**Kick-off: two-wheel rover for the robotics club**

A youth robotics club wants a small two-wheel rover with an open box on top. Members will drive it from a phone, write their own code for it and add their own parts. We plan ten a year. It is a cheap product, and members must be able to repair it themselves.

It runs indoors on dry, level floors. It carries 0.2 kg in the box at 0.25 m/s or more, and turns round inside a 500 mm circle between the table legs. Driving forwards, it should get over a 3 mm mat edge. One set of batteries has to last a three-hour club session. The drive supply is 6 V nominal, like the club's bench supplies, and the batteries must be types that any shop sells.

Each rover is stored in a tray 280 mm long and 230 mm wide, with 80 mm of height, wiring included. Without its load it weighs no more than 650 g, so that the youngest members can lift it with one hand.

The club already owns the controllers, and they must fit unchanged. They are Arduino 101 boards, 68.6 x 53.3 mm, with the Uno R3 hole and header pattern and a built-in phone radio. They take 7 to 12 V through a 5.5 x 2.1 mm barrel jack. The tail must accept toy-brick parts on the usual 8 mm grid with 4.8 mm pins, two pins at least.

Someone will hold a wheel still while the motor is on. Nothing may burn out when that happens. If the phone link drops, the rover must stop within a second.

Our maker is a small woodworking shop. There is no money for moulds or press tools, and one person assembles each rover with hand tools and a soldering iron. Anything the shop can't make itself must be available in tens.

**Design reasoning**

**Turning inside 500 mm**

The turning circle decides the layout. With a driven axle and a steered wheel about 200 mm away, a 35 degree lock puts the turning centre 200 / tan 35 = 286 mm from the axle's middle. The outer wheel then sweeps a circle of more than 700 mm. Two wheels, each with its own motor, can spin the rover about the middle of the axle instead. The farthest point is then the tail, 210 mm away, which makes a 420 mm circle.

The third support matters more than it seems. Loaded, the rover weighs about 0.75 kg, or 7.3 N. I estimate 2.4 N on the tail with the load in mid-box, and allow 4 N with it against the tail wall. A plain skid with a friction of 0.3 would ask each wheel for 4 x 0.3 x 199 / 180 x 32.5 = 43 N mm in a spin. A bought ball transfer unit, at about 0.05, asks for 7 N mm. Tyre scrub adds perhaps 5, so I design for 0.012 N m a wheel.

The cheap yellow TT gearmotor, 48:1, gives 0.08 N m stalled and 200 rpm unloaded at 6 V. Behind a MOSFET bridge, and with the resistance of cells, fuse and leads, I count on 0.056 N m and 190 rpm. At 0.012 N m that leaves 190 x (1 - 0.012 / 0.056) = 149 rpm. On the matching 65 mm wheel this is 0.51 m/s. A 40 mm wheel would be fast enough too, at about 0.35 m/s, but its axle would be only 20 mm up, and the plate behind the motor reaches 21 mm below the axle.

The wheel pushes on to the motor's two-flat shaft and is overhung. With the load at the drive end and to one side, a wheel carries about 3 N. Acting 15.5 mm from the root of the flats, this bends the acetal shaft to about 5 MPa. Even doubled for the notch at the flats, that is well under the 20 MPa or so that acetal stands in repeated bending.

**A box that the shop can rout**

At ten a year a moulded body is out, and a wood shop has no reason to buy in a folded metal one. I use plywood: 5 mm walls and a 3 mm floor, 200 x 106 x 45 mm outside. Rebates 2 mm deep locate the boards while the glue cures, with 0.1 mm of glue gap round the floor. The two end walls are alike, and the long walls are a mirrored pair. The plywood comes to about 187 cm³, or 122 g at 0.65 g/cm³.

The motors could go inside. But the shaft stands only 8.5 mm out of the gearbox. Past a 5 mm wall, 3.5 mm would be left for a wheel bore that is 7.2 mm deep. So the motors go outside, and the rover becomes 206 mm wide, which the tray allows.

Two M3 x 30 screws pass through each gearbox, a steel plate and the wall, into nuts inside. The grip is 19 + 1.5 + 5 mm, and the nut takes 2.4 more. The wheel's load acts 37 mm from the wall and puts about 6 N on the lower screw, so strength is no issue. What worries me is plywood crushing under a small gearbox face and letting the wheel lean. The 60 x 42 x 1.5 mm plate spreads the clamping. It is laser-cut, and symmetrical about the axle's height, so one drawing serves both sides. Inside, the nuts still press on bare plywood: they need large M3 washers, which aren't in the model yet.

**Getting a 15 mm caster under a 9.5 mm floor**

With the axle 32.5 mm up, the floor's underside is 9.5 mm above the ground. The ball unit is 15 mm high. I could raise the box until the unit fits, but the motor plate would then hang below the wall. Instead the ball goes behind the tail wall, on a bracket. The toy-brick parts need support there anyway.

The bracket has a toe bolted under the floor, a ledge for a bought 5 x 7 toy-brick frame, and a deck over the ball unit. It has too many levels to rout or fold, so it is sintered in PA12, which can be ordered singly. The riser between ledge and deck is 3 mm thick and 42 mm wide. With 4 N acting 12.3 mm away it sees 49 / 63 = 0.8 MPa.

The frame stands on two pins in the ledge, and tape round it and the box steadies it. Three holes in its top edge stay free for the members.

The toe is also a skid, because a 12 mm ball is poor at edges. Its sole starts 8.5 mm up, slopes at 20 degrees, then at 5 degrees, down to a heel 1.5 mm above the ground. It lifts the tail on to an edge that the wheels have already climbed.

**Two supplies**

The motors draw about 0.45 A running, so three hours take 1.4 Ah. A 9 V battery holds 0.55 Ah and can't run them. Four AA cells give the 6 V, but the controller's jack wants at least 7 V. So I use both: AA cells for the motors, and a 9 V battery for the logic at 0.07 A, or 0.21 Ah a session. A stalled motor then can't reset the controller. The AA cells are primary lithium, 3 Ah. Alkaline ones fit, but 1.4 Ah at this current nearly empties them.

The motor driver is a shield of our own on the Uno R3 outline, so that protection sits on the same board as the bridge. It has a DRV8833 dual MOSFET bridge, a resettable fuse that trips at 2.2 A, reverse-polarity protection and a current reading for each motor. The parts for the last three still have to be drawn and given places on the board.

One stalled motor draws about 6 V / 5.8 ohm = 1 A, which will not open the fuse. The controller's software could turn it off, but members write their own, and some will leave that out. So the shield has a guard chip, a small microcontroller whose program is loaded before it is soldered. It alone can wake the bridge. It turns both motors off for ten seconds when either has drawn over 0.55 A for a second. It also turns them off when the controller's pulse, sent for each phone message, stays away for 0.2 s. It can't wait longer, because a sleeping bridge doesn't brake. The running current stands for 0.45 x 0.08 / 1.3 = 0.028 N m of drag, or 0.85 N at the tyres. Driven straight, the rover can near 190 rpm, or 0.65 m/s. The spinning rotors act like 0.5 kg on top of the loaded 0.75 kg, so it rolls on for up to 1.25 x 0.65 / 0.85 = 0.96 s.

An L298P bridge would cost about 2 V of the 6, which leaves 0.30 m/s, and turn 2 V x 0.45 A = 0.9 W into heat. It also needs 4.8 V, which alkaline cells hold for only about an hour, and takes 40 mA from the 9 V battery. The DRV8833 has about 0.36 ohm a channel and works down to 2.7 V. It makes less than 0.04 W in normal running, so it needs no heat sink. Its cooling pad is soldered through a hole in the board.

The controller is screwed into a sintered PA12 base, which keeps its solder joints off the floor. Base, battery and cell holder lie loose in the box, so they lift out for service.

**Wires and assembly**

Two wires from each motor climb the outside of the wall under a patch of tape, cross the rim and end in screw terminals. The holder's leads go to a second terminal. The 9 V lead ends in the barrel plug, which is the controller's switch. The motors' switch is on top of the cell holder.

The box is glued first. Then come plates, gearmotors, screws and wheels. The caster, its nuts and the toy-brick frame go on the bracket, and two countersunk screws through the floor hold it. Battery, board stack and holder follow, then wires and tape. The M3 threads get locking compound.

**Check against the brief**

- Tray: met. 242 x 206 mm, and about 69 mm high over the wire loops.
- Mass, 650 g: met by estimate, at 547 g.
- Payload, 0.2 kg: met. A 2 N load on a 50 mm strip of floor gives 2 x 96 / 4 / 75 = 0.6 MPa, where plywood bears 10 or more. The load shares the 23 mm above the cell holder with some wires.
- Speed: met by calculation with fresh cells, 0.51 m/s; to be tested with nearly spent ones.
- Turning circle: met, 420 mm.
- Mat edge, 3 mm: to be tested. From rest the wheels need up to 5.7 N x 13.6 mm = 0.078 N m together, against 0.11 stalled. The ball must also climb the last 1.5 mm, so the rover needs a run-up. Backwards I expect only about 2 mm.
- Three hours, 6 V, shop batteries: to be tested. By calculation the lithium cells last, but the 9 V battery may fall below the controller's 7 V near the end; if it does, a lithium 9 V battery must replace it. Missed with alkaline AA cells, which have no reserve left after three hours. Their run time has to be tested. The club must say whether lithium AA cells count as a type that any shop sells; if not, a holder for five rechargeable NiMH AA cells of 2 Ah must replace this one, which brings the rover to about 630 g. Four alkaline C cells would take it past 650 g.
- Controller: met. It fits unchanged, on posts at the Uno R3 holes, with at least 0.3 mm free round the board.
- Toy-brick pins: met, three free holes.
- Held wheel: to be tested. Lost link: missed by calculation. The guard chip acts on both, whatever stall routine the members' code has. The test must include a wheel held at part speed, where the mean current can stay under 0.55 A. Members must keep the pulse tied to the phone's messages: code that sends it without them defeats the lost-link stop. The phone must send at least ten messages a second. The rover can then take 0.2 + 0.96 = 1.16 s to stop after the last one, against the one second allowed. The shield must be changed so that the guard chip brakes the motors through the bridge's inputs before putting it to sleep. After that, the link must be cut at full speed with the load on.
- Ten a year, no moulds, hand assembly: met. Routed plywood, laser-cut steel, sintered PA12 and the bare board need no tooling, and the rest is stock parts.
- Repair by members: met for wheels, motors, boards and caster, which come off with hand tools and a soldering iron. The box is glued, so a broken wall can't simply be swapped. The shop therefore glues two spare boxes with each ten rovers, and members move everything else across.
- Cost: not costed. Prices for ten sets have to be added up before release.

I accept some weak spots. There are no encoders, so the rover will drift off a straight line. There is no stop button apart from the holder's switch. The loose parts fall out if the rover is turned over. Only about 25 mm separates the USB socket from the cell holder, so the holder is lifted out to plug in a cable.

To the buyer: no rover should go to the club before the shield can brake the motors, and the bridge and the guard chip have been tested, with a wheel held and with the link cut.

design.py (build123d, millimetres) builds the pieces and their assembly, and ends with product, the parts list, where each made piece names the folder of its shop programs. Its other words: bodies: what moves as one, the first standing still; joins: how the copies of a body hold; joints: a tree, each at 0 in the pose drawn; holds_by: the pair that keeps a setting, or hand, or load; flexible: thin and springy; stops: copies that meet at the end of a range; couples: gears, screws, belts and cables; rolls: how it runs on the floor; cables: drawn only; order: each copy with the way it comes from, and how far; show: about six seconds of the product at work; along: threaded on before the wire is fixed; carries: the load of its use; yearly: how many are made in a year; spec: the ratings, loads, sizes and flows of such a product; drives: what moves each axis; tools: tool points with their payload. Part 1 of 2:

FILE: design.py
"""Two-wheel rover in a plywood box: two gearmotors, a ball caster, a controller with a motor shield, and two batteries."""

import math

from build123d import *


# ---- Box: x runs from the drive end to the tail; the left side is -y
BOX_L, BOX_W, BOX_H = 200, 106, 45
BOX_Z = 9.5  # ground clearance
WALL_T = 5
FLOOR_T = 3
REBATE = 2  # depth of the rebates for floor and long walls
GLUE_GAP = 0.1
LONG_WALL_L = BOX_L - 2 * (WALL_T - REBATE)
FLOOR_L = LONG_WALL_L - 2 * GLUE_GAP
FLOOR_W = BOX_W - 2 * (WALL_T - REBATE + GLUE_GAP)
FLOOR_Z, RIM_Z = BOX_Z + FLOOR_T, BOX_Z + BOX_H

# ---- TT wheels, bought with their tyres: z runs outward along the axle
TYRE_D, TYRE_W = 65, 26
AXLE_X, AXLE_Z = 22.5, TYRE_D / 2
TRACK = 180
SHOULDER_R, CROWN_DROP, TYRE_WALL, BEAD_W = 3, 0.9, 3.2, 2.4
TREAD_BLOCKS, TREAD_DEPTH, GROOVE_W, SLANT_GROOVE_W, HERRINGBONE = 25, 1.2, 2.2, 3.4, 35
RING_GROOVE_W, RING_GROOVE_Z, MIDDLE_GROOVE_W = 1.8, 6.5, 1.4
GROOVE_RUN_OUT, SHOULDER_STAGGER, LIP_RELIEF = 0.2, 0.3, 0.3  # the stagger is a share of the pitch
RIM_D, RIM_WALL, LIP_D, LIP_W, LIP_BEAD, LIP_STEP = 50, 1.4, 52, 1.4, 0.9, 0.6
SPOKES, SPOKE_W, SPOKE_BACK, SPOKE_FACE, SPOKE_DROP, SPOKE_R = 5, 6, 4.5, 10.5, 2, 1.2
SPOKE_ROOT_R, SPOKE_TIP_R, RIB_T, RIB_H = 8.5, 2, 1.4, 4
CUP_D, CUP_BACK_D, CUP_BACK, DISH_D, DISH_FLOOR_D, DISH_DEPTH, DISH_R = 21, 17, -5, 19, 14, 13, 3
CUP_COLLAR_D, CUP_COLLAR_H = 22.5, 2
BOSS_D, BORE_DEPTH, BORE_GRIP = 9, 7.2, 0.05  # the moulded bore is that much tight over the flats
TYRE_GRIP, LEAD_IN = 1, 0.4  # the tyre is stretched 2% on the rim

# ---- TT gearmotor, standard sizes: origin on the output axis, x toward the motor, z toward the wheel
GEARBOX_H, GEARBOX_T, NOSE_X, BODY_X, NECK_X, NECK_T = 22.5, 19, -11.5, 25, 36.5, 17.4
NOSE_R, EDGE_R, SIDE_WALL, FACE_WALL = 4.5, 0.8, 1.25, 1.5
EYE, EYE_T, EYE_HOLE = 5, 2.5, 2.8
LUG_X, LUG = 32.5, 3
SHAFT_D, SHAFT_FLATS, SHAFT_END, FLAT_L, SHAFT_HOLE, SHAFT_HOLE_DEPTH = 5.4, 3.7, 18, 7.5, 1.9, 6.5
BOLT_X, BOLT_PITCH, BOLT_BORE, BOLT_BOSS = 20.5, 17.5, 3.1, 5
BOLTS = [(BOLT_X, s * BOLT_PITCH / 2) for s in (-1, 1)]
PIP_D, PIP_H = 4, 2
CASE_SCREWS, CASE_SCREW_D, CASE_SCREW_L, CASE_SCREW_HEAD, CASE_SCREW_SINK = [(22, -5), (22, 5)], 2, 12, (3.8, 1.6), 1.7
PEGS, PEG_D, PEG_H = [(-8.2, -8), (-8.2, 8)], 1.4, 2
BULKHEAD_X, PIN_D, PIN_END, PIN_SQUARE, HUB_D, PLAY = 20.3, 2, 8.8, 1.4, 4.5, 0.1
# Four meshes give 28/9 x 36/10 x 30/16 x 32/14 = 48:1; each pair is (driver, driven)
MODULE, PRESSURE_ANGLE, BACKLASH = 0.5, 20, 0.1
MESH_1, MESH_2, MESH_3, MESH_4 = (9, 28), (10, 36), (16, 30), (14, 32)
SHIFT_SMALL, SHIFT_LARGE = 0.4, 0.2  # profile shift of the pinions up to 10 teeth, and of the others
GEAR_X = MODULE * sum(MESH_4) / 2
CROWN_Z, SECOND_Z, THIRD_Z, OUTPUT_Z = (-4.1, -3.1, 1), (-1.5, 0.8, 5.3), (3.2, 5.1, 7.9), (5.4, 7.5, 7.9)  # wheel from, to; pinion or collar to
CROWN_FACE, PINION_X, COLLAR_D = (6.7, 7.6), (16.8, 21.3), 7.5
STRAP_W, STRAP_T, STRAP_R, STRAP_HEAD, STRAP_HEAD_X = 6.5, 0.7, 4.2, 9.5, (27.5, 37.5)

# ---- Its 130-size motor, standard sizes: origin in the can's front face
MOTOR_X, CAN_D, CAN_FLATS, CAN_L, CAN_WALL, CAP_END = 24, 20, 15, 20.5, 0.5, 25
CAN_NOSE_D, CAN_NOSE_L, CAP_BOSS_D, CAP_BOSS_END, CAP_R, CAP_WALL = 6, 1.6, 9, 27, 2, 1.2
BUSH_L, MAGNET_X, MAGNET_W, AIR_GAP = 2, (3, 15), 10, 0.35
CORE_D, CORE_X, CORE_HUB_D, POLES, POLE_W, SHOE_T, SLOT_W = 13, (4.5, 13.5), 4.4, 3, 2, 0.8, 1.6
COIL_R, COIL_T, COMMUTATOR_D, COMMUTATOR_X = (2.4, 4.8), 1.8, 3.4, (16, 23.7)
BRUSH_X, BRUSH_W, BRUSH_T, TAG_Y, TAG_TOP = 22, 2, 0.25, 5, 10.5

# ---- Motor plate and the holes that it shares with the wall
PLATE_L, PLATE_H, PLATE_T, PLATE_R = 60, 42, 1.5, 4
PLATE_X = 8  # its middle, from the axle
PLATE_HOLE, PLATE_PITCH, PLATE_HOLES, PLATE_ROWS = 3.2, 10, 6, 34
WINDOW_W, WINDOW_H, WINDOW_R, WINDOW_SLOT_L = 6, 18, 0.8, 26
WINDOW_X = PLATE_X - PLATE_PITCH * (PLATE_HOLES - 1) / 2
STUB_HOLE, PIP_HOLE, BOLT_HOLE = 8, 5, 3.4
BOLT_D, BOLT_L, BOLT_HEAD, NUT_FLATS, NUT_H = 3, 30, (5.6, 2.4), 5.5, 2.4  # M3, ISO 7045 and ISO 4032 standard
MOTOR_HOLES = [((0, 0), STUB_HOLE), ((GEAR_X, 0), PIP_HOLE), *[(p, BOLT_HOLE) for p in BOLTS]]
GEARBOX_Y = BOX_W / 2 + PLATE_T + GEARBOX_T / 2
HUB_SEAT = GEARBOX_Y + SHAFT_END - TRACK / 2  # where the shaft's end meets the hub
BOSS_END = HUB_SEAT - BORE_DEPTH

# ---- Thread-forming screws of the controller and the caster
TAPPER_D, TAPPER_L, TAPPER_HEAD, TAPPER_PILOT = 2.2, 6.5, (4.2, 1.8), 1.7
CASTER_SCREW_D, CASTER_SCREW_HEAD, CASTER_PILOT = 2.9, (5.5, 2.4), 2.3

# ---- Tail: a bought 7 x 5 frame on the 8 mm toy-brick standard grid, with 4.8 mm pins
GRID, BRICK_T, BRICK_HOLE, BRICK_CBORE, BRICK_CBORE_H, BRICK_COLLAR = 8, 7.8, 4.9, 6.2, 0.9, 0.8
FRAME_L, FRAME_H, FRAME_R, FRAME_INNER_R, FRAME_Z = 7 * GRID, 5 * GRID, 3, 1, 34
FACE_HOLES, EDGE_HOLES, END_HOLES = 4, 3, 3  # in each bar
FRAME_FOOT, FRAME_PINS = FRAME_Z - FRAME_H / 2, [(BRICK_T / 2, s * 2 * GRID) for s in (-1, 1)]  # it stands on the caster's bracket
BRICK_PIN_D, BRICK_PIN_BORE, BRICK_PIN_LIP, BRICK_PIN_SLOT = 4.8, 3.2, 5.5, (1, 4.5)

# ---- Ball caster, a bought ball transfer unit: the ball rolls on small bearing balls. Origin at the ball's centre
BALL_D, BALL_PLAY, BALL_PROUD, BEARING_BALL_D, CASTER_H, CASTER_CUP_D = 12, 0.2, 3, 2, 15, 18
BEARING_RINGS = [(1, 0), (6, 20), (12, 40)]  # balls, and degrees from the top; those on their way back are left out
FLANGE_W, FLANGE_T, EAR_PITCH, EAR_D, EAR_HOLE = 21, 1, 30, 8, 3.4
CASTER_SCREWS = [(0, s * EAR_PITCH / 2) for s in (-1, 1)]

# ---- Its bracket: origin on the ground under the tail wall's outer face. The toe is bolted under the floor and is a skid for edges
SKID_W, SKID_NOSE, SKID_KNEE, HEEL_Z = 26, (-32, 8.5), (-20, 4.2), 1.5  # nose and knee: x, z
LEDGE_W, LEDGE_CHAMFER, RISER_T, DECK_T, PRINT_PLAY = 42, 2, 3, 5.5, 0.3
PIN_SEAT_H = 1.2  # deeper than the standard counterbore, so that the pins snap home in a sintered piece
HEEL_X = BRICK_T + PRINT_PLAY + RISER_T
BALL_REACH = HEEL_X + PRINT_PLAY + FLANGE_W / 2
BALL_X = BOX_L + BALL_REACH
TOE_BOLTS, TOE_T, TOE_BOLT_L, TOE_BOLT_HEAD = [(-14, s * 7) for s in (-1, 1)], 2, 8, 6.72  # M3, ISO 10642 standard; TOE_T lies over the nuts
FLOOR_HOLES, FLOOR_SINK_D = [(BOX_L / 2 + x, y) for x, y in TOE_BOLTS], TOE_BOLT_HEAD

# ---- Tape
TAPE_T, TAIL_TAPE_W, TAIL_TAPE_Z, TAIL_TAPE_LAP = 0.15, 25, 26, 34
WIRE_TAPE_W, WIRE_TAPE_X, WIRE_TAPE_FOOT, WIRE_TAPE_LIFT, WIRE_ROOM = 19, 96.5, 15, (25, 29), 2.2
RIM_TAPE_Y, RIM_TAPE_DROP = 38, 8

# ---- Board stack: origin under the middle of the boards, x toward the USB end
STACK_AT, STACK_TURN = (49, -2.3), 5.5
BOARD_L, BOARD_W, BOARD_T, PITCH = 68.58, 53.34, 1.6, 2.54  # Arduino Uno R3 standard


def uno(x, y):
    """A place on the Arduino Uno R3 standard outline, in the stack's coordinates."""
    return BOARD_L / 2 - x, BOARD_W / 2 - y


BOARD_OUTLINE = [uno(*p) for p in [(0, 0), (66.04, 0), (66.04, 2.54), (68.58, 5.08), (68.58, 37.85), (66.04, 40.39), (66.04, 51.82), (64.52, 53.34), (0, 53.34)]]
BOARD_HOLES, BOARD_HOLE, BOARD_R = [uno(66.04, 7.62), uno(66.04, 35.56), uno(15.24, 50.8), uno(13.97, 2.54)], 3.2, 1
HEADERS = {"analog": (6, uno(57.15, 2.54)), "power": (8, uno(36.83, 2.54)), "low": (8, uno(54.61, 50.8)), "high": (10, uno(30.23, 50.8))}  # ways, middle
BASE_L, BASE_W, BASE_H, BASE_X, BASE_R, BASE_FLOOR, BASE_WALL = 75, 56.6, 11, 1, 2, 1.6, 1.3
BASE_STEP_X, BASE_STEP, BASE_GROOVE_Z, BASE_GROOVE, BASE_NOTCH = 20, 2, 6, (1, 0.4), 3
BASE_NOTCH_YS, BASE_LATCH, BASE_LATCH_Z = (18, -10), 2.5, 4.5
BOARD_ROOM, PORT_ROOM, GATE_L = 0.7, 0.8, 8
POST_D, POST_H = 5, 5.5
CONTROLLER_TOP = POST_H + BOARD_T
SOCKET_H, SOCKET_DEPTH, HEADER_H, HEADER_PIN, HEADER_TAIL, HEADER_HOLE = 8.5, 7, 10.5, 0.64, 13, 1
PIN_GRIP = HEADER_PIN - 0.04
SHIELD_TOP = CONTROLLER_TOP + SOCKET_H - SOCKET_DEPTH + HEADER_TAIL  # the tails bottom in the sockets
SHIELD_Z = SHIELD_TOP - BOARD_T
USB_AT, USB_SIZE, USB_MOUTH = uno(1.8, 38.1), (16.2, 12, 11), (9, 8.45, 7.8)  # USB type B standard
JACK_AT, JACK_SIZE, JACK_AXIS, JACK_DEPTH = uno(4.8, 7.62), (13.4, 9, 11), 6.5, 9.5  # 5.5 x 2.1 barrel standard
RESET_AT, RESET_SIZE, RESET_KNOB = uno(6.5, 49.5), (6, 6, 3.5), (3.5, 1.5)
CONTROLLER_CHIPS = [(uno(46, 24), (11, 8, 2)), (uno(28, 33), (5, 5, 1)), (uno(46, 40), (6.5, 4.4, 1.2)),
                    (uno(58, 40), (6.5, 4.4, 1.2)), (uno(20, 14), (6.5, 3.5, 1.8))]  # processor, memory, two level shifters and regulator
BARREL_D, BARREL_BORE, PLUG_D, PLUG_NOSE, PLUG_L, PLUG_TAIL_D, PLUG_TAIL_L = 5.5, 2.1, 9, 10, 20, 5.5, 7

# ---- On the shield
BRIDGE_AT, BRIDGE_PAD_HOLE, GUARD_AT = (-7.3, 1.3), 2, (8, 1.3)
# Chips: body, span over the leads, leads a side, their pitch, their width and thickness
BRIDGE = (4.4, 5, 1.2), 6.4, 8, 0.65, (0.25, 0.15)  # HTSSOP-16 standard
GUARD = (5.3, 5.2, 2), 8, 4, PITCH / 2, (0.4, 0.25)  # wide SO-8
TERMINAL_PITCH, TERMINAL_D, TERMINAL_H, TERMINAL_TOP, TERMINAL_EAVE, TERMINAL_HOLE = 3.5, 7, 9.5, 4.2, 5, 1.2
SUPPLY_TERMINAL_AT, MOTOR_TERMINAL_AT = (31, 22), (31, -8)
TERMINAL_KEYS, TERMINAL_KEY = [(-2.6, 2), (1.4, 6.5)], (0.7, 0.3, 3.5)  # keys that join one block to the next: x, z
CAGE, CAGE_Z, CAGE_BORE, CLAMP_SCREW_D, CLAMP_SCREW_TOP, CLAMP_PIN_D = (3, 2.6, 4), 3.2, 1.9, 2.6, 8, 0.9
LEAD_L = 2.5  # clipped after soldering, 1 mm clear of the USB socket's shell
LOGIC_JUMPER_AT, LINK_JUMPER_AT, JUMPER_PIN_H, SHUNT_H = (30.3, -17.6), (15.5, 19), 8.5, 6
JUMPER_NOTCH, SHUNT_WINDOW = 0.5, (1.6, 1.4, 1)
SHIELD_RESET_AT, SHIELD_RESET_SIZE, SHIELD_RESET_KNOB = (18.3, 23.55), (4.5, 4.5, 3), (2.5, 4)

# ---- 9 V battery (6LR61 standard) and its snap, in the stack's coordinates
BATTERY_SIZE, BATTERY_R, BATTERY_X = (45.5, 17, 26.5), 2, -4
BATTERY_Y = (BASE_W + BATTERY_SIZE[1]) / 2 + 0.1
BATTERY_SEAM = (1, 0.5)  # the jacket's rolled rim at each end: width, height
STUD_PITCH, STUD_D, STUD_H, SNAP_SIZE = 12.7, 5.8, 3, (3, 12.5, 25)

# ---- Closed holder for four AA cells, lid down: the cells lie along y
HOLDER_AT, HOLDER_TURN = (152.5, -4.3), -23
HOLDER_W, HOLDER_L, HOLDER_H, HOLDER_R, HOLDER_WALL, HOLDER_TOP = 63, 68, 19, 2.5, 1.5, 2
CELL_D, CELL_L, CELL_PIP, CELL_BAY, CELL_PITCH, CELL_Z = 14.3, 50.3, (5.1, 1.2), 14.6, 15, 8.8  # AA standard
BAY_Y = (-24, HOLDER_L / 2 - HOLDER_WALL)
PARTITION_T, CONTACT_T, CONTACT_W, CONTACT_BUTTON, CONTACT_SPRING_D = 1, 0.4, 10, 0.6, (8, 4.5)
CONTACT_SPRING_L = BAY_Y[1] - BAY_Y[0] - 2 * CONTACT_T - CONTACT_BUTTON - CELL_L
SWITCH_AT, SWITCH_SIZE, SWITCH_RECESS, SWITCH_KNOB, SWITCH_TRAVEL = (-20, -29), (11, 5, 5), (9, 5, 1.2), 2.6, 2.4
LEAD_HOLE_AT, LEAD_HOLE = (-9, 11), (4.4, 2.2)
CELLS, RIB_L, TAB_W, CATCH = 4, 40, 2, (10, 0.4, 0.7)
END_CELL_X = (CELLS - 1) * CELL_PITCH / 2

LOW = (Align.CENTER, Align.CENTER, Align.MIN)
HIGH = (Align.CENTER, Align.CENTER, Align.MAX)


def row(count, pitch):
    """Evenly spaced places about zero."""
    return [(k - (count - 1) / 2) * pitch for k in range(count)]


def rod(d, start, end, at=((0, 0),), plane=Plane.XY, mode=Mode.ADD):
    """A round boss or bore in the part being built, between two levels of a plane."""
    with Locations(*[plane.offset(start).location * Pos(*p) for p in at]):
        Cylinder(d / 2, end - start, align=LOW, mode=mode)


def two_flats(d, flats, plane):
    """A circle with two flats: the section of a motor can or an output shaft."""
    with BuildSketch(plane) as section:
        Circle(d / 2)
        Rectangle(2 * d, flats, mode=Mode.INTERSECT)
    return section.sketch


# ======== Box. Each board lies with its inner face up.
def make_floor():
    with BuildPart() as floor:
        with BuildSketch():
            Rectangle(FLOOR_L, FLOOR_W)
        extrude(amount=FLOOR_T)
        with Locations(*[(*p, FLOOR_T) for p in FLOOR_HOLES]):  # the caster bracket's screws lie flush under the cell holder
            CounterSinkHole(BOLT_HOLE / 2, FLOOR_SINK_D / 2, counter_sink_angle=90)
    return floor.part


def make_end_wall():
    with BuildPart() as wall:
        with BuildSketch():
            Rectangle(BOX_W, BOX_H)
        extrude(amount=WALL_T)
        with BuildSketch(Plane.XY.offset(WALL_T)):  # rebates for the long walls and the floor
            Rectangle(BOX_W, BOX_H)
            with Locations((0, FLOOR_T)):
                Rectangle(BOX_W - 2 * WALL_T, BOX_H, mode=Mode.SUBTRACT)
        extrude(amount=-REBATE, mode=Mode.SUBTRACT)
    return wall.part


WALL_AXLE = (AXLE_X - BOX_L / 2, AXLE_Z - BOX_Z - BOX_H / 2)


def make_right_wall():
    with BuildPart() as wall:
        with BuildSketch():
            Rectangle(LONG_WALL_L, BOX_H)
            for at, d in MOTOR_HOLES:
                with Locations(Pos(*WALL_AXLE) * Pos(*at)):
                    Circle(d / 2, mode=Mode.SUBTRACT)
        extrude(amount=WALL_T)
        with BuildSketch(Plane.XY.offset(WALL_T)):  # rebate for the floor
            with Locations((0, (FLOOR_T - BOX_H) / 2)):
                Rectangle(LONG_WALL_L, FLOOR_T)
        extrude(amount=-REBATE, mode=Mode.SUBTRACT)
    return wall.part


def make_left_wall():
    return mirror(make_right_wall(), about=Plane.YZ)


def make_motor_plate():
    """Origin on the axle. It is the same both ways up, so one plate serves both sides."""
    with BuildPart() as plate:
        with BuildSketch():
            with Locations((PLATE_X, 0)):
                RectangleRounded(PLATE_L, PLATE_H, PLATE_R)
                with GridLocations(PLATE_PITCH, PLATE_ROWS, PLATE_HOLES, 2):
                    Circle(PLATE_HOLE / 2, mode=Mode.SUBTRACT)
            with Locations((WINDOW_X, 0)):
                RectangleRounded(WINDOW_W, WINDOW_H, WINDOW_R, mode=Mode.SUBTRACT)
                SlotOverall(WINDOW_SLOT_L, PLATE_HOLE, rotation=90, mode=Mode.SUBTRACT)
            for at, d in MOTOR_HOLES:
                with Locations(at):
                    Circle(d / 2, mode=Mode.SUBTRACT)
        extrude(amount=PLATE_T)
    return plate.part


# ======== Wheel, a bought unit
def make_wheel_hub():
    edge, bore, spoke_end = TYRE_W / 2, RIM_D / 2 - RIM_WALL, (RIM_D - RIM_WALL) / 2
    with BuildPart() as hub:
        with BuildSketch(Plane.XZ):  # crowned disc that the spokes are cut from
            with BuildLine():
                brim = LIP_D / 2 + SPOKE_R
                Polyline((0, SPOKE_FACE), (0, SPOKE_BACK), (brim, SPOKE_BACK), (brim, SPOKE_FACE - SPOKE_DROP))
                TangentArc((0, SPOKE_FACE), (brim, SPOKE_FACE - SPOKE_DROP), tangent=(1, 0))
            make_face()
        revolve(axis=Axis.Z)
        with BuildSketch() as windows:
            Circle(bore + SPOKE_R)
            with PolarLocations(0, SPOKES, start_angle=90):
                Rectangle(RIM_D, SPOKE_W, align=(Align.MIN, Align.CENTER), mode=Mode.SUBTRACT)
            fillet([v for v in windows.vertices() if math.hypot(v.X, v.Y) > CUP_D / 2], SPOKE_TIP_R)
            fillet([v for v in windows.vertices() if math.hypot(v.X, v.Y) < CUP_D / 2], SPOKE_ROOT_R)
        extrude(amount=edge, mode=Mode.SUBTRACT)
        on_face = hub.edges().filter_by(lambda e: e.bounding_box().min.Z > SPOKE_BACK + SPOKE_R and not e.is_closed)
        fillet(on_face.filter_by(Plane.XZ, reverse=True).filter_by(lambda e: max(math.hypot(v.X, v.Y) for v in e.vertices()) < LIP_D / 2), SPOKE_R)
        Cylinder(spoke_end, TYRE_W, mode=Mode.INTERSECT)
        with BuildSketch(Plane.XZ):  # rim, with a lip beside each bead of the tyre
            lip = LIP_D / 2
            half = [(bore, edge - 2 * LIP_W), (bore + LIP_STEP, edge - LIP_STEP), (lip - LIP_BEAD, edge - LIP_STEP), (lip - LIP_BEAD, edge), (lip, edge),
                    (lip, edge - LIP_W), (RIM_D / 2, edge - LIP_W)]
            Polygon(*[(r, -z) for r, z in half], *half[::-1], align=None)
        revolve(axis=Axis.Z)
        with BuildSketch(Plane.XZ) as cup:  # cup and shaft boss
            Polygon((0, BOSS_END), (BOSS_D / 2, BOSS_END), (BOSS_D / 2, CUP_BACK), (CUP_BACK_D / 2, CUP_BACK), (CUP_D / 2, SPOKE_BACK), (0, SPOKE_BACK), align=None)
            fillet(cup.vertices().group_by(Axis.Y)[1], LIP_W)
        revolve(axis=Axis.Z)
        rod(CUP_COLLAR_D, SPOKE_BACK - CUP_COLLAR_H, SPOKE_BACK)
        with BuildSketch(Plane.XY.offset(SPOKE_BACK)):  # a rib behind each spoke
            with PolarLocations(0, SPOKES, start_angle=90):
                Rectangle(spoke_end, RIB_T, align=(Align.MIN, Align.CENTER))
        extrude(amount=-RIB_H)
        with BuildSketch(Plane.XZ) as dish:
            Polygon((0, SPOKE_FACE - DISH_DEPTH), (DISH_FLOOR_D / 2, SPOKE_FACE - DISH_DEPTH), (DISH_D / 2, SPOKE_FACE), (0, SPOKE_FACE), align=None)
            fillet(dish.vertices().group_by(Axis.Y)[0].sort_by(Axis.X)[-1], DISH_R)
        revolve(axis=Axis.Z, mode=Mode.SUBTRACT)
        # The two-flat bore is pushed on to the gearmotor's standard 5.4 x 3.7 shaft
        mouth = Plane.XY.offset(BOSS_END)
        extrude(two_flats(SHAFT_D, SHAFT_FLATS - BORE_GRIP, mouth), amount=BORE_DEPTH, mode=Mode.SUBTRACT)
        chamfer(hub.faces().sort_by(Axis.Z)[0].inner_wires()[0].edges(), LEAD_IN)
    return hub.part


def make_tyre():
    r, edge, seat = TYRE_D / 2, TYRE_W / 2, (RIM_D - TYRE_GRIP) / 2
    root, pitch = r - TREAD_DEPTH, 360 / TREAD_BLOCKS
    with BuildPart() as tyre:
        with BuildSketch(Plane.XZ) as section:
            with BuildLine():
                bead = edge - LIP_W
                side = [(r - CROWN_DROP, edge), (LIP_D / 2 + LIP_RELIEF, edge), (LIP_D / 2, bead), (seat, bead), (seat, bead - BEAD_W),
                        (r - TYRE_WALL - 2, bead - BEAD_W + 1), (r - TYRE_WALL, RING_GROOVE_Z + 1)]
                Polyline(*side, *[(x, -z) for x, z in side[::-1]])
                ThreePointArc(side[0], (r, 0), (side[0][0], -edge))
            make_face()
            fillet([v for v in section.vertices() if v.X > root], SHOULDER_R)
            for z, width in ((-RING_GROOVE_Z, RING_GROOVE_W), (0, MIDDLE_GROOVE_W), (RING_GROOVE_Z, RING_GROOVE_W)):
                with Locations((root - 0.1, z)):
                    Rectangle(2 * TREAD_DEPTH, width, align=(Align.MIN, Align.CENTER), mode=Mode.SUBTRACT)
        revolve(axis=Axis.Z)
        lean = RING_GROOVE_Z * math.tan(math.radians(HERRINGBONE)) / 2
        slant_groove = [(-lean, GROOVE_RUN_OUT, -1), (-lean, GROOVE_RUN_OUT, 1), (lean, RING_GROOVE_Z, 1), (lean, RING_GROOVE_Z, -1)]
        inner, outer = RING_GROOVE_Z + GROOVE_RUN_OUT, edge + GROOVE_RUN_OUT
        shoulder_groove = [(root, inner), (r + 1, inner), (r + 1, outer), (r - SHOULDER_R - 2, outer), (r - SHOULDER_R, edge - 1), (root - TREAD_DEPTH / 2, edge - SHOULDER_R)]
        for side in (-1, 1):  # the two halves of the tread are half a pitch apart
            with BuildSketch(Plane.YZ.offset(root)):
                Polygon(*[(y + way * SLANT_GROOVE_W / 2, side * z) for y, z, way in slant_groove[::side]], align=None)
            slant = extrude(amount=2 * TREAD_DEPTH, dir=(1, 0, 0), mode=Mode.PRIVATE)
            with BuildSketch(Plane.XZ.rotated((0, 0, -pitch * SHOULDER_STAGGER))):
                Polygon(*[(x, side * z) for x, z in shoulder_groove[::side]], align=None)
            shoulder = extrude(amount=GROOVE_W / 2, both=True, mode=Mode.PRIVATE)
            with PolarLocations(0, TREAD_BLOCKS, start_angle=side * pitch / 4):
                add([slant, shoulder], mode=Mode.SUBTRACT)
    return tyre.part


# ======== Gearmotor, a bought unit
def gear_outline(teeth, shift, level, tooth_at):
    """Involute spur teeth at that level, one tooth's middle at the angle tooth_at."""
    angle = math.radians(PRESSURE_ANGLE)
    pitch_r = MODULE * teeth / 2
    base, tip, root = pitch_r * math.cos(angle), pitch_r + MODULE * (0.9 + shift), pitch_r - MODULE * (1.25 - shift)
    half = (MODULE * (math.pi / 2 + 2 * shift * math.tan(angle)) - BACKLASH / 2) / (2 * pitch_r) + math.tan(angle) - angle

    def flank(r, k, side):
        roll = math.acos(min(base / r, 1))
        turn = math.radians(tooth_at + k * 360 / teeth) + side * (half - math.tan(roll) + roll)
        return r * math.cos(turn), r * math.sin(turn)

    with BuildSketch(level) as outline:
        with BuildLine():
            for k in range(teeth):
                ThreePointArc(*[flank(r, k, -1) for r in (root, (root + tip) / 2, tip)])
                Line(flank(tip, k, -1), flank(tip, k, 1))
                ThreePointArc(*[flank(r, k, 1) for r in (tip, (root + tip) / 2, root)])
                Line(flank(root, k, 1), flank(root, k + 1, -1))
        make_face()
    return outline.sketch


def gearbox_shell():
    inside = GEARBOX_T / 2 - FACE_WALL
    with BuildPart() as shell:
        with BuildSketch() as outline:
            with Locations((NOSE_X, 0)):
                Rectangle(BODY_X - NOSE_X, GEARBOX_H, align=(Align.MIN, Align.CENTER))
            fillet(outline.vertices().group_by(Axis.X)[0], NOSE_R)
        extrude(amount=GEARBOX_T / 2, both=True)
        fillet([e for e in shell.edges() if abs(e.center().Z) > inside and e.center().X < BODY_X - 1], EDGE_R)
        extrude(two_flats(GEARBOX_H - PLAY, NECK_T, Plane.YZ.offset(BODY_X)), amount=NECK_X - BODY_X)
        with Locations((LUG_X, 0)):  # lugs for the strap
            Box(LUG, LUG, NECK_T + 2 * STRAP_T)
        with BuildSketch() as room:
            with Locations((NOSE_X + SIDE_WALL, 0)):
                Rectangle(BULKHEAD_X - NOSE_X - SIDE_WALL, GEARBOX_H - 2 * SIDE_WALL, align=(Align.MIN, Align.CENTER))
            fillet(room.vertices().group_by(Axis.X)[0], NOSE_R - SIDE_WALL)
            with Locations(*BOLTS):
                Circle(BOLT_BOSS / 2, mode=Mode.SUBTRACT)
            with Locations(*PEGS):
                Circle(PEG_D, mode=Mode.SUBTRACT)
        extrude(amount=inside, both=True, mode=Mode.SUBTRACT)
        extrude(two_flats(CAN_D, CAN_FLATS, Plane.YZ.offset(MOTOR_X)), amount=CAN_L, mode=Mode.SUBTRACT)
        rod(CAN_NOSE_D + 4 * PLAY, BULKHEAD_X, MOTOR_X, plane=Plane.YZ, mode=Mode.SUBTRACT)
        rod(SHAFT_D + PLAY, -GEARBOX_T, GEARBOX_T, mode=Mode.SUBTRACT)
        rod(BOLT_BORE, -GEARBOX_T, GEARBOX_T, BOLTS, mode=Mode.SUBTRACT)
    return shell.part


def make_gearbox_inner_half():
    face = -GEARBOX_T / 2
    with BuildPart() as half:
        add(gearbox_shell())
        split(bisect_by=Plane.XY, keep=Keep.BOTTOM)
        rod(PIP_D, face - PIP_H, face, [(GEAR_X, 0)])
        rod(HUB_D, face + FACE_WALL, CROWN_Z[0] - PLAY, [(GEAR_X, 0)])
        rod(PEG_D, 0, PEG_H, PEGS)
        rod(PIN_D, -PIN_END, 0, [(GEAR_X, 0)], mode=Mode.SUBTRACT)
        rod(CASE_SCREW_D + PLAY, face, 0, CASE_SCREWS, mode=Mode.SUBTRACT)
        rod(2 * CASE_SCREW_D, face, face + CASE_SCREW_SINK, CASE_SCREWS, mode=Mode.SUBTRACT)
    return half.part


def make_gearbox_outer_half():
    with BuildPart() as half:
        add(gearbox_shell())
        split(bisect_by=Plane.XY, keep=Keep.TOP)
        with BuildSketch():
            with Locations((NOSE_X - EYE / 2, 0)):
                Rectangle(EYE, EYE)
                Circle(EYE_HOLE / 2, mode=Mode.SUBTRACT)
        extrude(amount=EYE_T)
        rod(PEG_D, 0, PEG_H + 2 * PLAY, PEGS, mode=Mode.SUBTRACT)
        rod(PIN_D, 0, PIN_END, [(GEAR_X, 0)], mode=Mode.SUBTRACT)
        rod(CASE_SCREW_D, 0, CASE_SCREW_L / 2, CASE_SCREWS, mode=Mode.SUBTRACT)
    return half.part


def make_pinion():
    with BuildPart() as pinion:
        extrude(gear_outline(MESH_1[0], SHIFT_SMALL, Plane.YZ.offset(PINION_X[0]), -90), amount=PINION_X[1] - PINION_X[0], dir=(1, 0, 0))
        rod(PIN_D, *PINION_X, plane=Plane.YZ, mode=Mode.SUBTRACT)
    return pinion.part


def make_crown_gear():
    back, face, top = CROWN_Z
    tip = MODULE * (0.9 - SHIFT_SMALL - MESH_1[0] / 2)
    with BuildPart() as gear:
        rod(2 * CROWN_FACE[1] + PLAY, back, face)
        with BuildSketch(Plane.YZ.offset(CROWN_FACE[0])):
            with Locations((0, face)):
                Trapezoid(2 * MODULE, tip - face, 90 - PRESSURE_ANGLE, align=(Align.CENTER, Align.MIN))
        tooth = extrude(amount=CROWN_FACE[1] - CROWN_FACE[0], mode=Mode.PRIVATE)
        with PolarLocations(0, MESH_1[1], start_angle=180 / MESH_1[1]):
            add(tooth)
        extrude(gear_outline(MESH_2[0], SHIFT_SMALL, Plane.XY.offset(face), 180), amount=top - face, dir=(0, 0, 1))
        rod(PIN_D + PLAY / 2, back, top, mode=Mode.SUBTRACT)
    return gear.part


def make_second_gear():
    back, face, top = SECOND_Z
    with BuildPart() as gear:
        extrude(gear_outline(MESH_2[1], -SHIFT_SMALL, Plane.XY.offset(back), 180 / MESH_2[1]), amount=face - back, dir=(0, 0, 1))
        extrude(gear_outline(MESH_3[0], SHIFT_LARGE, Plane.XY.offset(face), 0), amount=top - face, dir=(0, 0, 1))
        rod(PIN_D + PLAY / 2, back, top, mode=Mode.SUBTRACT)
    return gear.part


def make_third_gear():
    back, face, top = THIRD_Z
    with BuildPart() as gear:
        extrude(gear_outline(MESH_3[1], -SHIFT_LARGE, Plane.XY.offset(back), 180 + 180 / MESH_3[1]), amount=face - back, dir=(0, 0, 1))
        extrude(gear_outline(MESH_4[0], SHIFT_LARGE, Plane.XY.offset(face), 180), amount=top - face, dir=(0, 0, 1))
        rod(HUB_D, CROWN_Z[2] + PLAY, back)
        rod(PIN_D + PLAY / 2, CROWN_Z[2], top, mode=Mode.SUBTRACT)
    return gear.part


def make_output_gear():
    back, face, top = OUTPUT_Z
    with BuildPart() as gear:
        extrude(gear_outline(MESH_4[1], -SHIFT_LARGE, Plane.XY.offset(back), 180 / MESH_4[1]), amount=face - back, dir=(0, 0, 1))
        rod(COLLAR_D, face, top)
        rod(SHAFT_D, top, SHAFT_END - FLAT_L)
        extrude(two_flats(SHAFT_D, SHAFT_FLATS, Plane.XY.offset(SHAFT_END - FLAT_L)), amount=FLAT_L)
        chamfer(gear.edges().group_by(Axis.Z)[-1], LEAD_IN)
        rod(SHAFT_HOLE, SHAFT_END - SHAFT_HOLE_DEPTH, SHAFT_END, mode=Mode.SUBTRACT)
        Box(PIN_SQUARE, PIN_SQUARE, 2 * (SHAFT_END - FLAT_L), mode=Mode.SUBTRACT)
    return gear.part


def make_shaft_stub():
    """The output shaft's second end, which passes the wall."""
    collar = -OUTPUT_Z[2]
    with BuildPart() as stub:
        rod(HUB_D, collar, SECOND_Z[0] - PLAY)
        rod(COLLAR_D, collar, collar + 1)
        rod(SHAFT_D, -SHAFT_END, collar)
        chamfer(stub.edges().sort_by(Axis.Z)[0], LEAD_IN)
        rod(SHAFT_HOLE, -SHAFT_END, SHAFT_HOLE_DEPTH - SHAFT_END, mode=Mode.SUBTRACT)
        with BuildSketch(Plane.XY.offset(-SHAFT_END)):
            Rectangle(2 * SHAFT_D, 2 * SHAFT_D)
            Rectangle(2 * SHAFT_D, SHAFT_FLATS, mode=Mode.SUBTRACT)
        extrude(amount=FLAT_L, mode=Mode.SUBTRACT)
        Box(PIN_SQUARE, PIN_SQUARE, 2 * (SHAFT_END - FLAT_L), mode=Mode.SUBTRACT)
    return stub.part


def make_output_pin():
    """Its square ends tie the stub to the output gear; the second gear runs on its round middle."""
    with BuildPart() as pin:
        Box(PIN_SQUARE, PIN_SQUARE, 2 * (SHAFT_END - FLAT_L))
        rod(PIN_D, SECOND_Z[0] - PLAY, OUTPUT_Z[0])
    return pin.part


def make_gear_pin():
    with BuildPart() as pin:
        rod(PIN_D, -PIN_END, PIN_END)
    return pin.part


def make_motor_strap():
    start, end = STRAP_HEAD_X[0], MOTOR_X + CAP_BOSS_END
    with BuildPart() as strap:
        for more, mode in ((STRAP_T, Mode.ADD), (0, Mode.SUBTRACT)):
            with BuildSketch(Plane.XZ) as loop:
                with Locations((start, 0)):
                    Rectangle(end + more - start, NECK_T + 2 * more, align=(Align.MIN, Align.CENTER))
                fillet(loop.vertices().group_by(Axis.X)[-1], STRAP_R + more)
            extrude(amount=STRAP_HEAD / 2, both=True, mode=mode)
        with BuildSketch() as plan:
            with Locations((start, 0)):
                Rectangle(end, STRAP_W, align=(Align.MIN, Align.CENTER))
            with Locations((sum(STRAP_HEAD_X) / 2, 0)):
                RectangleRounded(STRAP_HEAD_X[1] - start, STRAP_HEAD, 1)
            with Locations((LUG_X, 0)):
                Rectangle(LUG, LUG, mode=Mode.SUBTRACT)
        extrude(amount=GEARBOX_T, both=True, mode=Mode.INTERSECT)
        rod(2 * PIN_D, end, end + STRAP_T, plane=Plane.YZ, mode=Mode.SUBTRACT)
    return strap.part


def make_motor_can():
    with BuildPart() as can:
        extrude(two_flats(CAN_D, CAN_FLATS, Plane.YZ), amount=CAN_L)
        rod(CAN_NOSE_D, -CAN_NOSE_L, 0, plane=Plane.YZ)
        extrude(two_flats(CAN_D - 2 * CAN_WALL, CAN_FLATS - 2 * CAN_WALL, Plane.YZ.offset(CAN_WALL)), amount=CAN_L, mode=Mode.SUBTRACT)
        rod(CAN_NOSE_D - 2 * CAN_WALL, CAN_WALL - CAN_NOSE_L, CAN_WALL, plane=Plane.YZ, mode=Mode.SUBTRACT)
        rod(PIN_D + 1, -CAN_NOSE_L, 0, plane=Plane.YZ, mode=Mode.SUBTRACT)
        with Locations(*[(CAN_L, s * CAN_D / 2) for s in (-1, 1)]):  # notches that key the cap
            Box(4, 4 * CAN_WALL, LUG, mode=Mode.SUBTRACT)
    return can.part


def make_motor_bush():
    start = CAN_WALL - CAN_NOSE_L
    with BuildPart() as bush:
        rod(CAN_NOSE_D - 2 * CAN_WALL, start, start + BUSH_L, plane=Plane.YZ)
        rod(PIN_D + PLAY / 2, start, start + BUSH_L, plane=Plane.YZ, mode=Mode.SUBTRACT)
    return bush.part


def make_motor_magnet():
    with BuildPart() as magnet:
        with BuildSketch(Plane.YZ.offset(MAGNET_X[0])):
            Circle(CAN_D / 2 - CAN_WALL)
            Circle(CORE_D / 2 + AIR_GAP, mode=Mode.SUBTRACT)
            Rectangle(CAN_D, MAGNET_W, align=(Align.MIN, Align.CENTER), mode=Mode.INTERSECT)
        extrude(amount=MAGNET_X[1] - MAGNET_X[0])
    return magnet.part


def make_motor_rotor():
    """Shaft, thrust collar and three-pole laminated core."""
    with BuildPart() as rotor:
        with BuildSketch(Plane.YZ.offset(CORE_X[0])):
            Circle(CORE_D / 2)
            Circle(CORE_D / 2 - SHOE_T, mode=Mode.SUBTRACT)
            with PolarLocations(0, POLES, start_angle=180 / POLES):
                Rectangle(CORE_D, SLOT_W, align=(Align.MIN, Align.CENTER), mode=Mode.SUBTRACT)
            with PolarLocations(0, POLES):
                Rectangle((CORE_D - SHOE_T) / 2, POLE_W, align=(Align.MIN, Align.CENTER))
            Circle(CORE_HUB_D / 2)
        extrude(amount=CORE_X[1] - CORE_X[0])
        rod(PIN_D, PINION_X[0] - MOTOR_X, CAP_BOSS_END + 0.5, plane=Plane.YZ)
        rod(COMMUTATOR_D, CAN_WALL - CAN_NOSE_L + BUSH_L + PLAY, CORE_X[0], plane=Plane.YZ)
    return rotor.part


def make_rotor_coil():
    length = CORE_X[1] - CORE_X[0]
    with BuildPart() as coil:
        with BuildSketch(Plane.XZ.offset(-COIL_R[1])):
            with Locations((sum(CORE_X) / 2, 0)):
                RectangleRounded(length + 2 * COIL_T, POLE_W + 2 * COIL_T, COIL_T)
                Rectangle(length, POLE_W, mode=Mode.SUBTRACT)
        extrude(amount=COIL_R[1] - COIL_R[0])
    return coil.part


def make_commutator():
    with BuildPart() as commutator:
        rod(COMMUTATOR_D, *COMMUTATOR_X, plane=Plane.YZ)
        rod(2 * COMMUTATOR_D, CORE_X[1] + COIL_T, COMMUTATOR_X[0], plane=Plane.YZ)  # risers for the coils' ends
        rod(PIN_D, CORE_X[1], COMMUTATOR_X[1], plane=Plane.YZ, mode=Mode.SUBTRACT)
    return commutator.part


def make_motor_cap():
    with BuildPart() as cap:
        extrude(two_flats(CAN_D, CAN_FLATS, Plane.YZ.offset(CAN_L)), amount=CAP_END - CAN_L)
        fillet(cap.edges().group_by(Axis.X)[-1], CAP_R)
        rod(CAP_BOSS_D, CAP_END, CAP_BOSS_END, plane=Plane.YZ)
        extrude(two_flats(CAN_D - 2 * CAN_WALL, CAN_FLATS - 2 * CAN_WALL, Plane.YZ.offset(CAN_L)), amount=-2)
        with BuildSketch(Plane.YZ.offset(CAN_L)):  # keys
            Circle(CAN_D / 2)
            Rectangle(CAN_D, LUG, mode=Mode.INTERSECT)
        extrude(amount=-2)
        extrude(two_flats(CAN_D - 3 * CAP_WALL, CAN_FLATS - 3 * CAP_WALL, Plane.YZ.offset(CAP_END - CAP_WALL)), amount=-CAP_END, mode=Mode.SUBTRACT)
        rod(PIN_D + PLAY / 2, CAN_L, CAP_BOSS_END, plane=Plane.YZ, mode=Mode.SUBTRACT)
        with Locations(*[(BRUSH_X, s * TAG_Y) for s in (-1, 1)]):
            Box(BRUSH_W, BRUSH_T, TAG_TOP, align=LOW, mode=Mode.SUBTRACT)
    return cap.part


def make_motor_brush():
    """A solder tag whose leaf bears on the commutator."""
    near, far = COMMUTATOR_D / 2, TAG_Y - BRUSH_T / 2
    path = [(near, -1.5), (near, 1), (far, 4), (far, TAG_TOP)]
    with BuildPart() as brush:
        with BuildSketch(Plane.YZ):
            Polygon(*[(y + BRUSH_T, z) for y, z in path], *path[::-1], align=None)
        extrude(amount=BRUSH_W / 2, both=True)
        rod(1, -2 * TAG_Y, 0, [(0, TAG_TOP - 1)], plane=Plane.XZ, mode=Mode.SUBTRACT)
    return brush.part


# ======== Tail
def brick_hole(length, counterbore=BRICK_CBORE_H):
    """The toy-brick standard hole along z, counterbored at both ends."""
    with BuildPart() as hole:
        Cylinder(BRICK_HOLE / 2, length)
        for start in (-length / 2, length / 2 - counterbore):
            rod(BRICK_CBORE, start, start + counterbore)
    return hole.part


def make_tail_frame():
    bar_x, bar_y = (FRAME_L - GRID) / 2, (FRAME_H - GRID) / 2
    with BuildPart() as frame:
        with BuildSketch():
            RectangleRounded(FRAME_L, FRAME_H, FRAME_R)
            RectangleRounded(FRAME_L - 2 * GRID, FRAME_H - 2 * GRID, FRAME_INNER_R, mode=Mode.SUBTRACT)
        extrude(amount=BRICK_T / 2, both=True)
        with GridLocations(2 * GRID, 2 * bar_y, FACE_HOLES, 2):
            add(brick_hole(BRICK_T), mode=Mode.SUBTRACT)
        with GridLocations(2 * GRID, 2 * bar_y, EDGE_HOLES, 2):
            add(brick_hole(GRID), rotation=(90, 0, 0), mode=Mode.SUBTRACT)
        with GridLocations(2 * bar_x, GRID, 2, END_HOLES):
            add(brick_hole(GRID), rotation=(0, 90, 0), mode=Mode.SUBTRACT)
    return frame.part


def caster_flange(plane):
    with BuildSketch(plane) as flange:
        Circle(FLANGE_W / 2)
        SlotCenterToCenter(EAR_PITCH, EAR_D, rotation=90)
    return flange.sketch


def make_caster_housing():
    """The bearing balls run in the dome, and the lip keeps the ball in when the rover is lifted"""
    top, race = CASTER_H - BALL_D / 2, BALL_D / 2 + BEARING_BALL_D
    with BuildPart() as housing:
        rod(CASTER_CUP_D, BALL_PROUD - BALL_D / 2, top)
        fillet(housing.edges().sort_by(Axis.Z)[0], BALL_PROUD)
        extrude(caster_flange(Plane.XY.offset(top)), amount=-FLANGE_T)
        Sphere(BALL_D / 2 + BALL_PLAY, mode=Mode.SUBTRACT)
        Sphere(race, arc_size1=0, align=LOW, mode=Mode.SUBTRACT)
        rod(EAR_HOLE, 0, top, CASTER_SCREWS, mode=Mode.SUBTRACT)
    return housing.part


def make_caster_bracket():
    """The tail wall stands on the toe, the frame on the ledge; the deck bears on the caster's flange"""
    deck, ledge_foot = CASTER_H + DECK_T, FRAME_FOOT - GRID
    with BuildPart() as bracket:
        with BuildSketch(Plane.XZ):  # toe: its sole rises toward the wheels, and lifts the tail on to an edge ahead of the ball
            Polygon((SKID_NOSE[0], BOX_Z), SKID_NOSE, SKID_KNEE, (HEEL_X, HEEL_Z), (HEEL_X, BOX_Z), align=None)
        extrude(amount=SKID_W / 2, both=True)
        with BuildSketch(Plane.XZ):  # ledge and riser
            back = HEEL_X - RISER_T
            Polygon((PRINT_PLAY, FRAME_FOOT), (PRINT_PLAY, BOX_Z), (-LEDGE_CHAMFER, BOX_Z), (-LEDGE_CHAMFER, ledge_foot + LEDGE_CHAMFER), (0, ledge_foot),
                    (HEEL_X, ledge_foot), (HEEL_X, deck), (back, deck), (back, FRAME_FOOT), align=None)
        extrude(amount=LEDGE_W / 2, both=True)
        with BuildSketch(Plane.XY.offset(CASTER_H)) as plan:  # deck
            ear, end = BALL_REACH + EAR_D / 2, BALL_REACH + CASTER_CUP_D / 2
            half = [(HEEL_X, LEDGE_W / 2), (ear, LEDGE_W / 2), (end, 0)]
            Polygon(*[(x, -y) for x, y in half], *half[-2::-1], align=None)
            fillet([v for v in plan.vertices() if v.X > BALL_REACH], EAR_D / 2)
            with Locations(*[(BALL_REACH + x, y) for x, y in CASTER_SCREWS]):
                Circle(CASTER_PILOT / 2, mode=Mode.SUBTRACT)
        extrude(amount=DECK_T)
        rod(BOLT_HOLE, 0, BOX_Z, TOE_BOLTS, mode=Mode.SUBTRACT)
        with BuildSketch():  # traps for the nuts
            with Locations(*TOE_BOLTS):
                RegularPolygon((NUT_FLATS + PRINT_PLAY) / 2, 6, major_radius=False)
        extrude(amount=BOX_Z - TOE_T, mode=Mode.SUBTRACT)
        with Locations(*[(*p, FRAME_FOOT - GRID / 2) for p in FRAME_PINS]):
            add(brick_hole(GRID, PIN_SEAT_H), mode=Mode.SUBTRACT)
    return bracket.part


def make_brick_pin():
    """Toy-brick standard connector pin: its slit ends snap into the counterbores"""
    lip = GRID - BRICK_CBORE_H
    half = [(BRICK_CBORE / 2 - 0.15, BRICK_COLLAR), (BRICK_PIN_D / 2, BRICK_COLLAR), (BRICK_PIN_D / 2, lip), (BRICK_PIN_LIP / 2, lip),
            (BRICK_PIN_D / 2 - PLAY, BRICK_T - PLAY), (BRICK_PIN_BORE / 2, BRICK_T - PLAY)]
    with BuildPart() as pin:
        with BuildSketch(Plane.XZ):
            Polygon(*half, *[(r, -z) for r, z in half[::-1]], align=None)
        revolve(axis=Axis.Z)
        with Locations((0, 0, BRICK_T), (0, 0, -BRICK_T)):
            Box(GRID, BRICK_PIN_SLOT[0], 2 * BRICK_PIN_SLOT[1], mode=Mode.SUBTRACT)
    return pin.part


def make_ball(d):
    with BuildPart() as ball:
        Sphere(d / 2)
    return ball.part


def film(path, plane, width):
    """Adhesive tape laid along a path, on its right-hand side."""
    with BuildPart() as tape:
        with BuildSketch(plane):
            with BuildLine():
                Polyline(*path)
                offset(amount=TAPE_T, side=Side.RIGHT, kind=Kind.INTERSECTION)
            make_face()
        extrude(amount=width / 2, both=True)
    return tape.part


def make_tail_tape():
    """From one long wall round the frame to the other."""
    half = [(-TAIL_TAPE_LAP, -BOX_W / 2), (0, -BOX_W / 2), (BRICK_T, -FRAME_L / 2)]
    return film([*half, *[(x, -y) for x, y in half[::-1]]], Plane.XY, TAIL_TAPE_W)

def make_rim_tape():
    """Folded over the tail wall's rim, beside the frame."""
    foot = RIM_Z - RIM_TAPE_DROP
    return film([(0, foot), (0, RIM_Z), (-WALL_T, RIM_Z), (-WALL_T, foot)], Plane.YZ, WIRE_TAPE_W)


def make_wire_tape():
    """Up the outside of a wall, over two wires and the rim, and down the inside."""
    path = [(0, WIRE_TAPE_FOOT), (0, WIRE_TAPE_LIFT[0]), (WIRE_ROOM, WIRE_TAPE_LIFT[1]), (WIRE_ROOM, RIM_Z + WIRE_ROOM),
            (-WIRE_ROOM / 2, RIM_Z + WIRE_ROOM), (-WALL_T, RIM_Z), (-WALL_T, WIRE_TAPE_FOOT)]
    return film(path, Plane.YZ, WIRE_TAPE_W)


# ======== Board stack
def board_blank(holes):
    with BuildSketch() as blank:
        Polygon(*BOARD_OUTLINE, align=None)
        fillet(blank.vertices(), BOARD_R)
        with Locations(*holes):
            Circle(BOARD_HOLE / 2, mode=Mode.SUBTRACT)
    return blank.sketch


def header_pins(name):
    ways, (x, y) = HEADERS[name]
    return [(x + along, y) for along in row(ways, PITCH)]


def terminal_pins(ways, at):
    return [(at[0], at[1] + along) for along in row(ways, TERMINAL_PITCH)]


def jumper_pins(ways, at):
    return [(at[0] + along, at[1]) for along in row(ways, PITCH)]


HEADER_PINS = [p for name in HEADERS for p in header_pins(name)]
TERMINAL_PINS = terminal_pins(2, SUPPLY_TERMINAL_AT) + terminal_pins(4, MOTOR_TERMINAL_AT)
JUMPER_PINS = jumper_pins(3, LOGIC_JUMPER_AT) + jumper_pins(2, LINK_JUMPER_AT)
SHIELD_HOLES = BOARD_HOLES[:3]


def make_board_base():
    tail = BASE_X + BASE_L / 2
    with BuildPart() as base:
        with BuildSketch():
            with Locations((BASE_X, 0)):
                RectangleRounded(BASE_L, BASE_W, BASE_R)
        extrude(amount=BASE_H)
        with BuildSketch(Plane.XY.offset(BASE_FLOOR)):
            RectangleRounded(BOARD_L + 2 * BOARD_ROOM, BASE_W - 2 * BASE_WALL, BOARD_R)
        extrude(amount=BASE_H, mode=Mode.SUBTRACT)
        rod(POST_D, 0, POST_H, BOARD_HOLES)
        rod(TAPPER_PILOT, 0, POST_H, BOARD_HOLES, mode=Mode.SUBTRACT)
        with BuildSketch(Plane.XY.offset(BASE_H - BASE_STEP)):  # the rim steps down at the ports' end
            with Locations((BASE_STEP_X, 0)):
                Rectangle(BASE_L, 2 * BASE_W, align=(Align.MIN, Align.CENTER))
        extrude(amount=BASE_STEP, mode=Mode.SUBTRACT)
        with BuildSketch(Plane.XY.offset(POST_H)):  # gates for both ports, and notches to lift the board by
            for (_, y), size in ((USB_AT, USB_SIZE), (JACK_AT, JACK_SIZE)):
                with Locations((tail, y)):
                    Rectangle(GATE_L, size[1] + 2 * PORT_ROOM)
            with Locations(*[(tail - BASE_L, y) for y in BASE_NOTCH_YS]):
                Rectangle(GATE_L / 2, BASE_NOTCH)
        extrude(amount=BASE_H, mode=Mode.SUBTRACT)
        with Locations(*[(BASE_X, s * BASE_W / 2, BASE_GROOVE_Z) for s in (-1, 1)]):
            Box(BASE_L, 2 * BASE_GROOVE[1], BASE_GROOVE[0], mode=Mode.SUBTRACT)
        with Locations(*[(tail, s * BASE_W / 2, BASE_LATCH_Z) for s in (-1, 1)]):  # a recess in each corner at the ports' end
            Box(2 * BASE_LATCH, BASE_LATCH, BASE_LATCH, mode=Mode.SUBTRACT)
    return base.part


def make_controller_board():
    with BuildPart() as board:
        extrude(board_blank(BOARD_HOLES), amount=BOARD_T, dir=(0, 0, 1))
        for at, size in CONTROLLER_CHIPS:
            with Locations((*at, BOARD_T)):
                Box(*size, align=LOW)
    return board.part


def make_controller_socket(ways):
    with BuildPart() as socket:
        Box(ways * PITCH, PITCH, SOCKET_H, align=LOW)
        with Locations(*[(x, 0, SOCKET_H) for x in row(ways, PITCH)]):
            Box(PIN_GRIP, PIN_GRIP, SOCKET_DEPTH, align=HIGH, mode=Mode.SUBTRACT)
    return socket.part


def make_usb_socket():
    with BuildPart() as socket:
        Box(*USB_SIZE, align=LOW)
        with Locations(((USB_SIZE[0] - USB_MOUTH[0]) / 2, 0, USB_SIZE[2] / 2)):
            Box(*USB_MOUTH, mode=Mode.SUBTRACT)
            Box(USB_MOUTH[0], 5.6, 3.2)
    return socket.part


def make_power_jack():
    mouth = JACK_SIZE[0] / 2
    with BuildPart() as jack:
        Box(*JACK_SIZE, align=LOW)
        fillet(jack.edges().filter_by(Axis.X).group_by(Axis.Z)[-1], 3)
        rod(BARREL_D - 0.02, mouth - JACK_DEPTH, mouth, [(0, JACK_AXIS)], Plane.YZ, Mode.SUBTRACT)
        rod(BARREL_BORE, mouth - JACK_DEPTH, mouth - 1.5, [(0, JACK_AXIS)], Plane.YZ)
    return jack.part


def make_reset_switch(size):
    with BuildPart() as switch:
        Box(*size, align=LOW)
    return switch.part


def make_reset_button(d, height):
    with BuildPart() as button:
        rod(d, 0, height)
        fillet(button.edges().sort_by(Axis.Z)[-1], 0.3)
    return button.part


def make_motor_shield():
    """The bare board."""
    with BuildPart() as board:
        extrude(board_blank(SHIELD_HOLES), amount=BOARD_T, dir=(0, 0, 1))
        rod(HEADER_HOLE, 0, BOARD_T, HEADER_PINS + JUMPER_PINS, mode=Mode.SUBTRACT)
        rod(TERMINAL_HOLE, 0, BOARD_T, TERMINAL_PINS, mode=Mode.SUBTRACT)
        rod(BRIDGE_PAD_HOLE, 0, BOARD_T, [BRIDGE_AT], mode=Mode.SUBTRACT)  # the bridge's pad is soldered through it
    return board.part


def make_stacking_header(ways):
    places = [(x, 0) for x in row(ways, PITCH)]
    with BuildPart() as header:
        Box(ways * PITCH + 0.4, PITCH, HEADER_H, align=LOW)
        with BuildSketch():
            with Locations(*places):
                Rectangle(HEADER_PIN, HEADER_PIN)
        extrude(amount=HEADER_H, mode=Mode.SUBTRACT)
        with BuildSketch(Plane.XY.offset(HEADER_H)):  # funnels
            with Locations(*places):
                Rectangle(1.8, 1.8)
        extrude(amount=-1, taper=25, mode=Mode.SUBTRACT)
        with GridLocations(PITCH, PITCH, ways - 1, 2):  # notches along the foot
            Box(0.5, 0.6, 1.2, align=LOW, mode=Mode.SUBTRACT)
    return header.part


def make_square_pin(below, above):
    with BuildPart() as pin:
        with BuildSketch(Plane.XY.offset(-below)):
            Rectangle(HEADER_PIN, HEADER_PIN)
        extrude(amount=below + above)
    return pin.part


def make_jumper_block(ways):
    """The plastic of a jumper's header, notched between its pins."""
    with BuildPart() as block:
        with BuildSketch():
            RectangleRounded(ways * PITCH, PITCH, 0.4)
            with GridLocations(PITCH, 0, ways, 1):
                Rectangle(PIN_GRIP, PIN_GRIP, mode=Mode.SUBTRACT)
            with GridLocations(PITCH, PITCH, ways - 1, 2):
                RegularPolygon(JUMPER_NOTCH, 4, mode=Mode.SUBTRACT)
        extrude(amount=PITCH)
    return block.part


def make_shunt():
    """It bridges two pins of a jumper's header."""
    with BuildPart() as shunt:
        with BuildSketch():
            RectangleRounded(2 * PITCH, PITCH, 0.4)
            with GridLocations(PITCH, 0, 2, 1):
                Rectangle(PIN_GRIP, PIN_GRIP, mode=Mode.SUBTRACT)
        extrude(amount=SHUNT_H)
        with Locations(*[(x, 0, SHUNT_H) for x in row(2, PITCH)]):
            Box(*SHUNT_WINDOW, align=HIGH, mode=Mode.SUBTRACT)
    return shunt.part


def make_terminal_clamp():
    """Solder pin, wire cage and screw of one pole."""
    with BuildPart() as clamp:
        with Locations((0, 0, CAGE_Z)):
            Box(*CAGE)
        rod(CLAMP_PIN_D, -LEAD_L, CAGE_Z)
        rod(CLAMP_SCREW_D - 0.2, CAGE_Z, CLAMP_SCREW_TOP)
        rod(CAGE_BORE, -1, CAGE[0], [(0, CAGE_Z)], Plane.YZ, Mode.SUBTRACT)
        with Locations((0, 0, CLAMP_SCREW_TOP)):
            Box(CLAMP_SCREW_D, 0.5, 1.2, mode=Mode.SUBTRACT)
    return clamp.part


def make_terminal_block(ways):
    places = terminal_pins(ways, (0, 0))
    with BuildPart() as block:
        with BuildSketch(Plane.XZ):
            half = [(TERMINAL_D / 2, 0), (TERMINAL_D / 2, TERMINAL_EAVE), (TERMINAL_TOP / 2, TERMINAL_H)]
            Polygon(*half, *[(-x, z) for x, z in half[::-1]], align=None)
        extrude(amount=ways * TERMINAL_PITCH / 2, both=True)
        with Locations(*[(x, -ways * TERMINAL_PITCH / 2, z) for x, z in TERMINAL_KEYS]):
            Box(*TERMINAL_KEY, align=(Align.CENTER, Align.MAX, Align.CENTER))
        with Locations(*[(0, y, CAGE_Z) for _, y in places]):
            Box(*CAGE, mode=Mode.SUBTRACT)
            Box(TERMINAL_D, CAGE[1] - 0.2, CAGE[1], align=(Align.MIN, Align.CENTER, Align.CENTER), mode=Mode.SUBTRACT)
        rod(CLAMP_SCREW_D, CAGE_Z, TERMINAL_H, places, mode=Mode.SUBTRACT)
        rod(CLAMP_PIN_D, 0, CAGE_Z, places, mode=Mode.SUBTRACT)
    return block.part


def make_chip(size, span, leads, pitch, lead):
    with BuildPart() as chip:
        Box(*size, align=LOW)
        chamfer(chip.edges().group_by(Axis.Z)[-1], 0.4)
        with GridLocations(0, pitch, 1, leads):
            Box(span, *lead, align=LOW)
    return chip.part
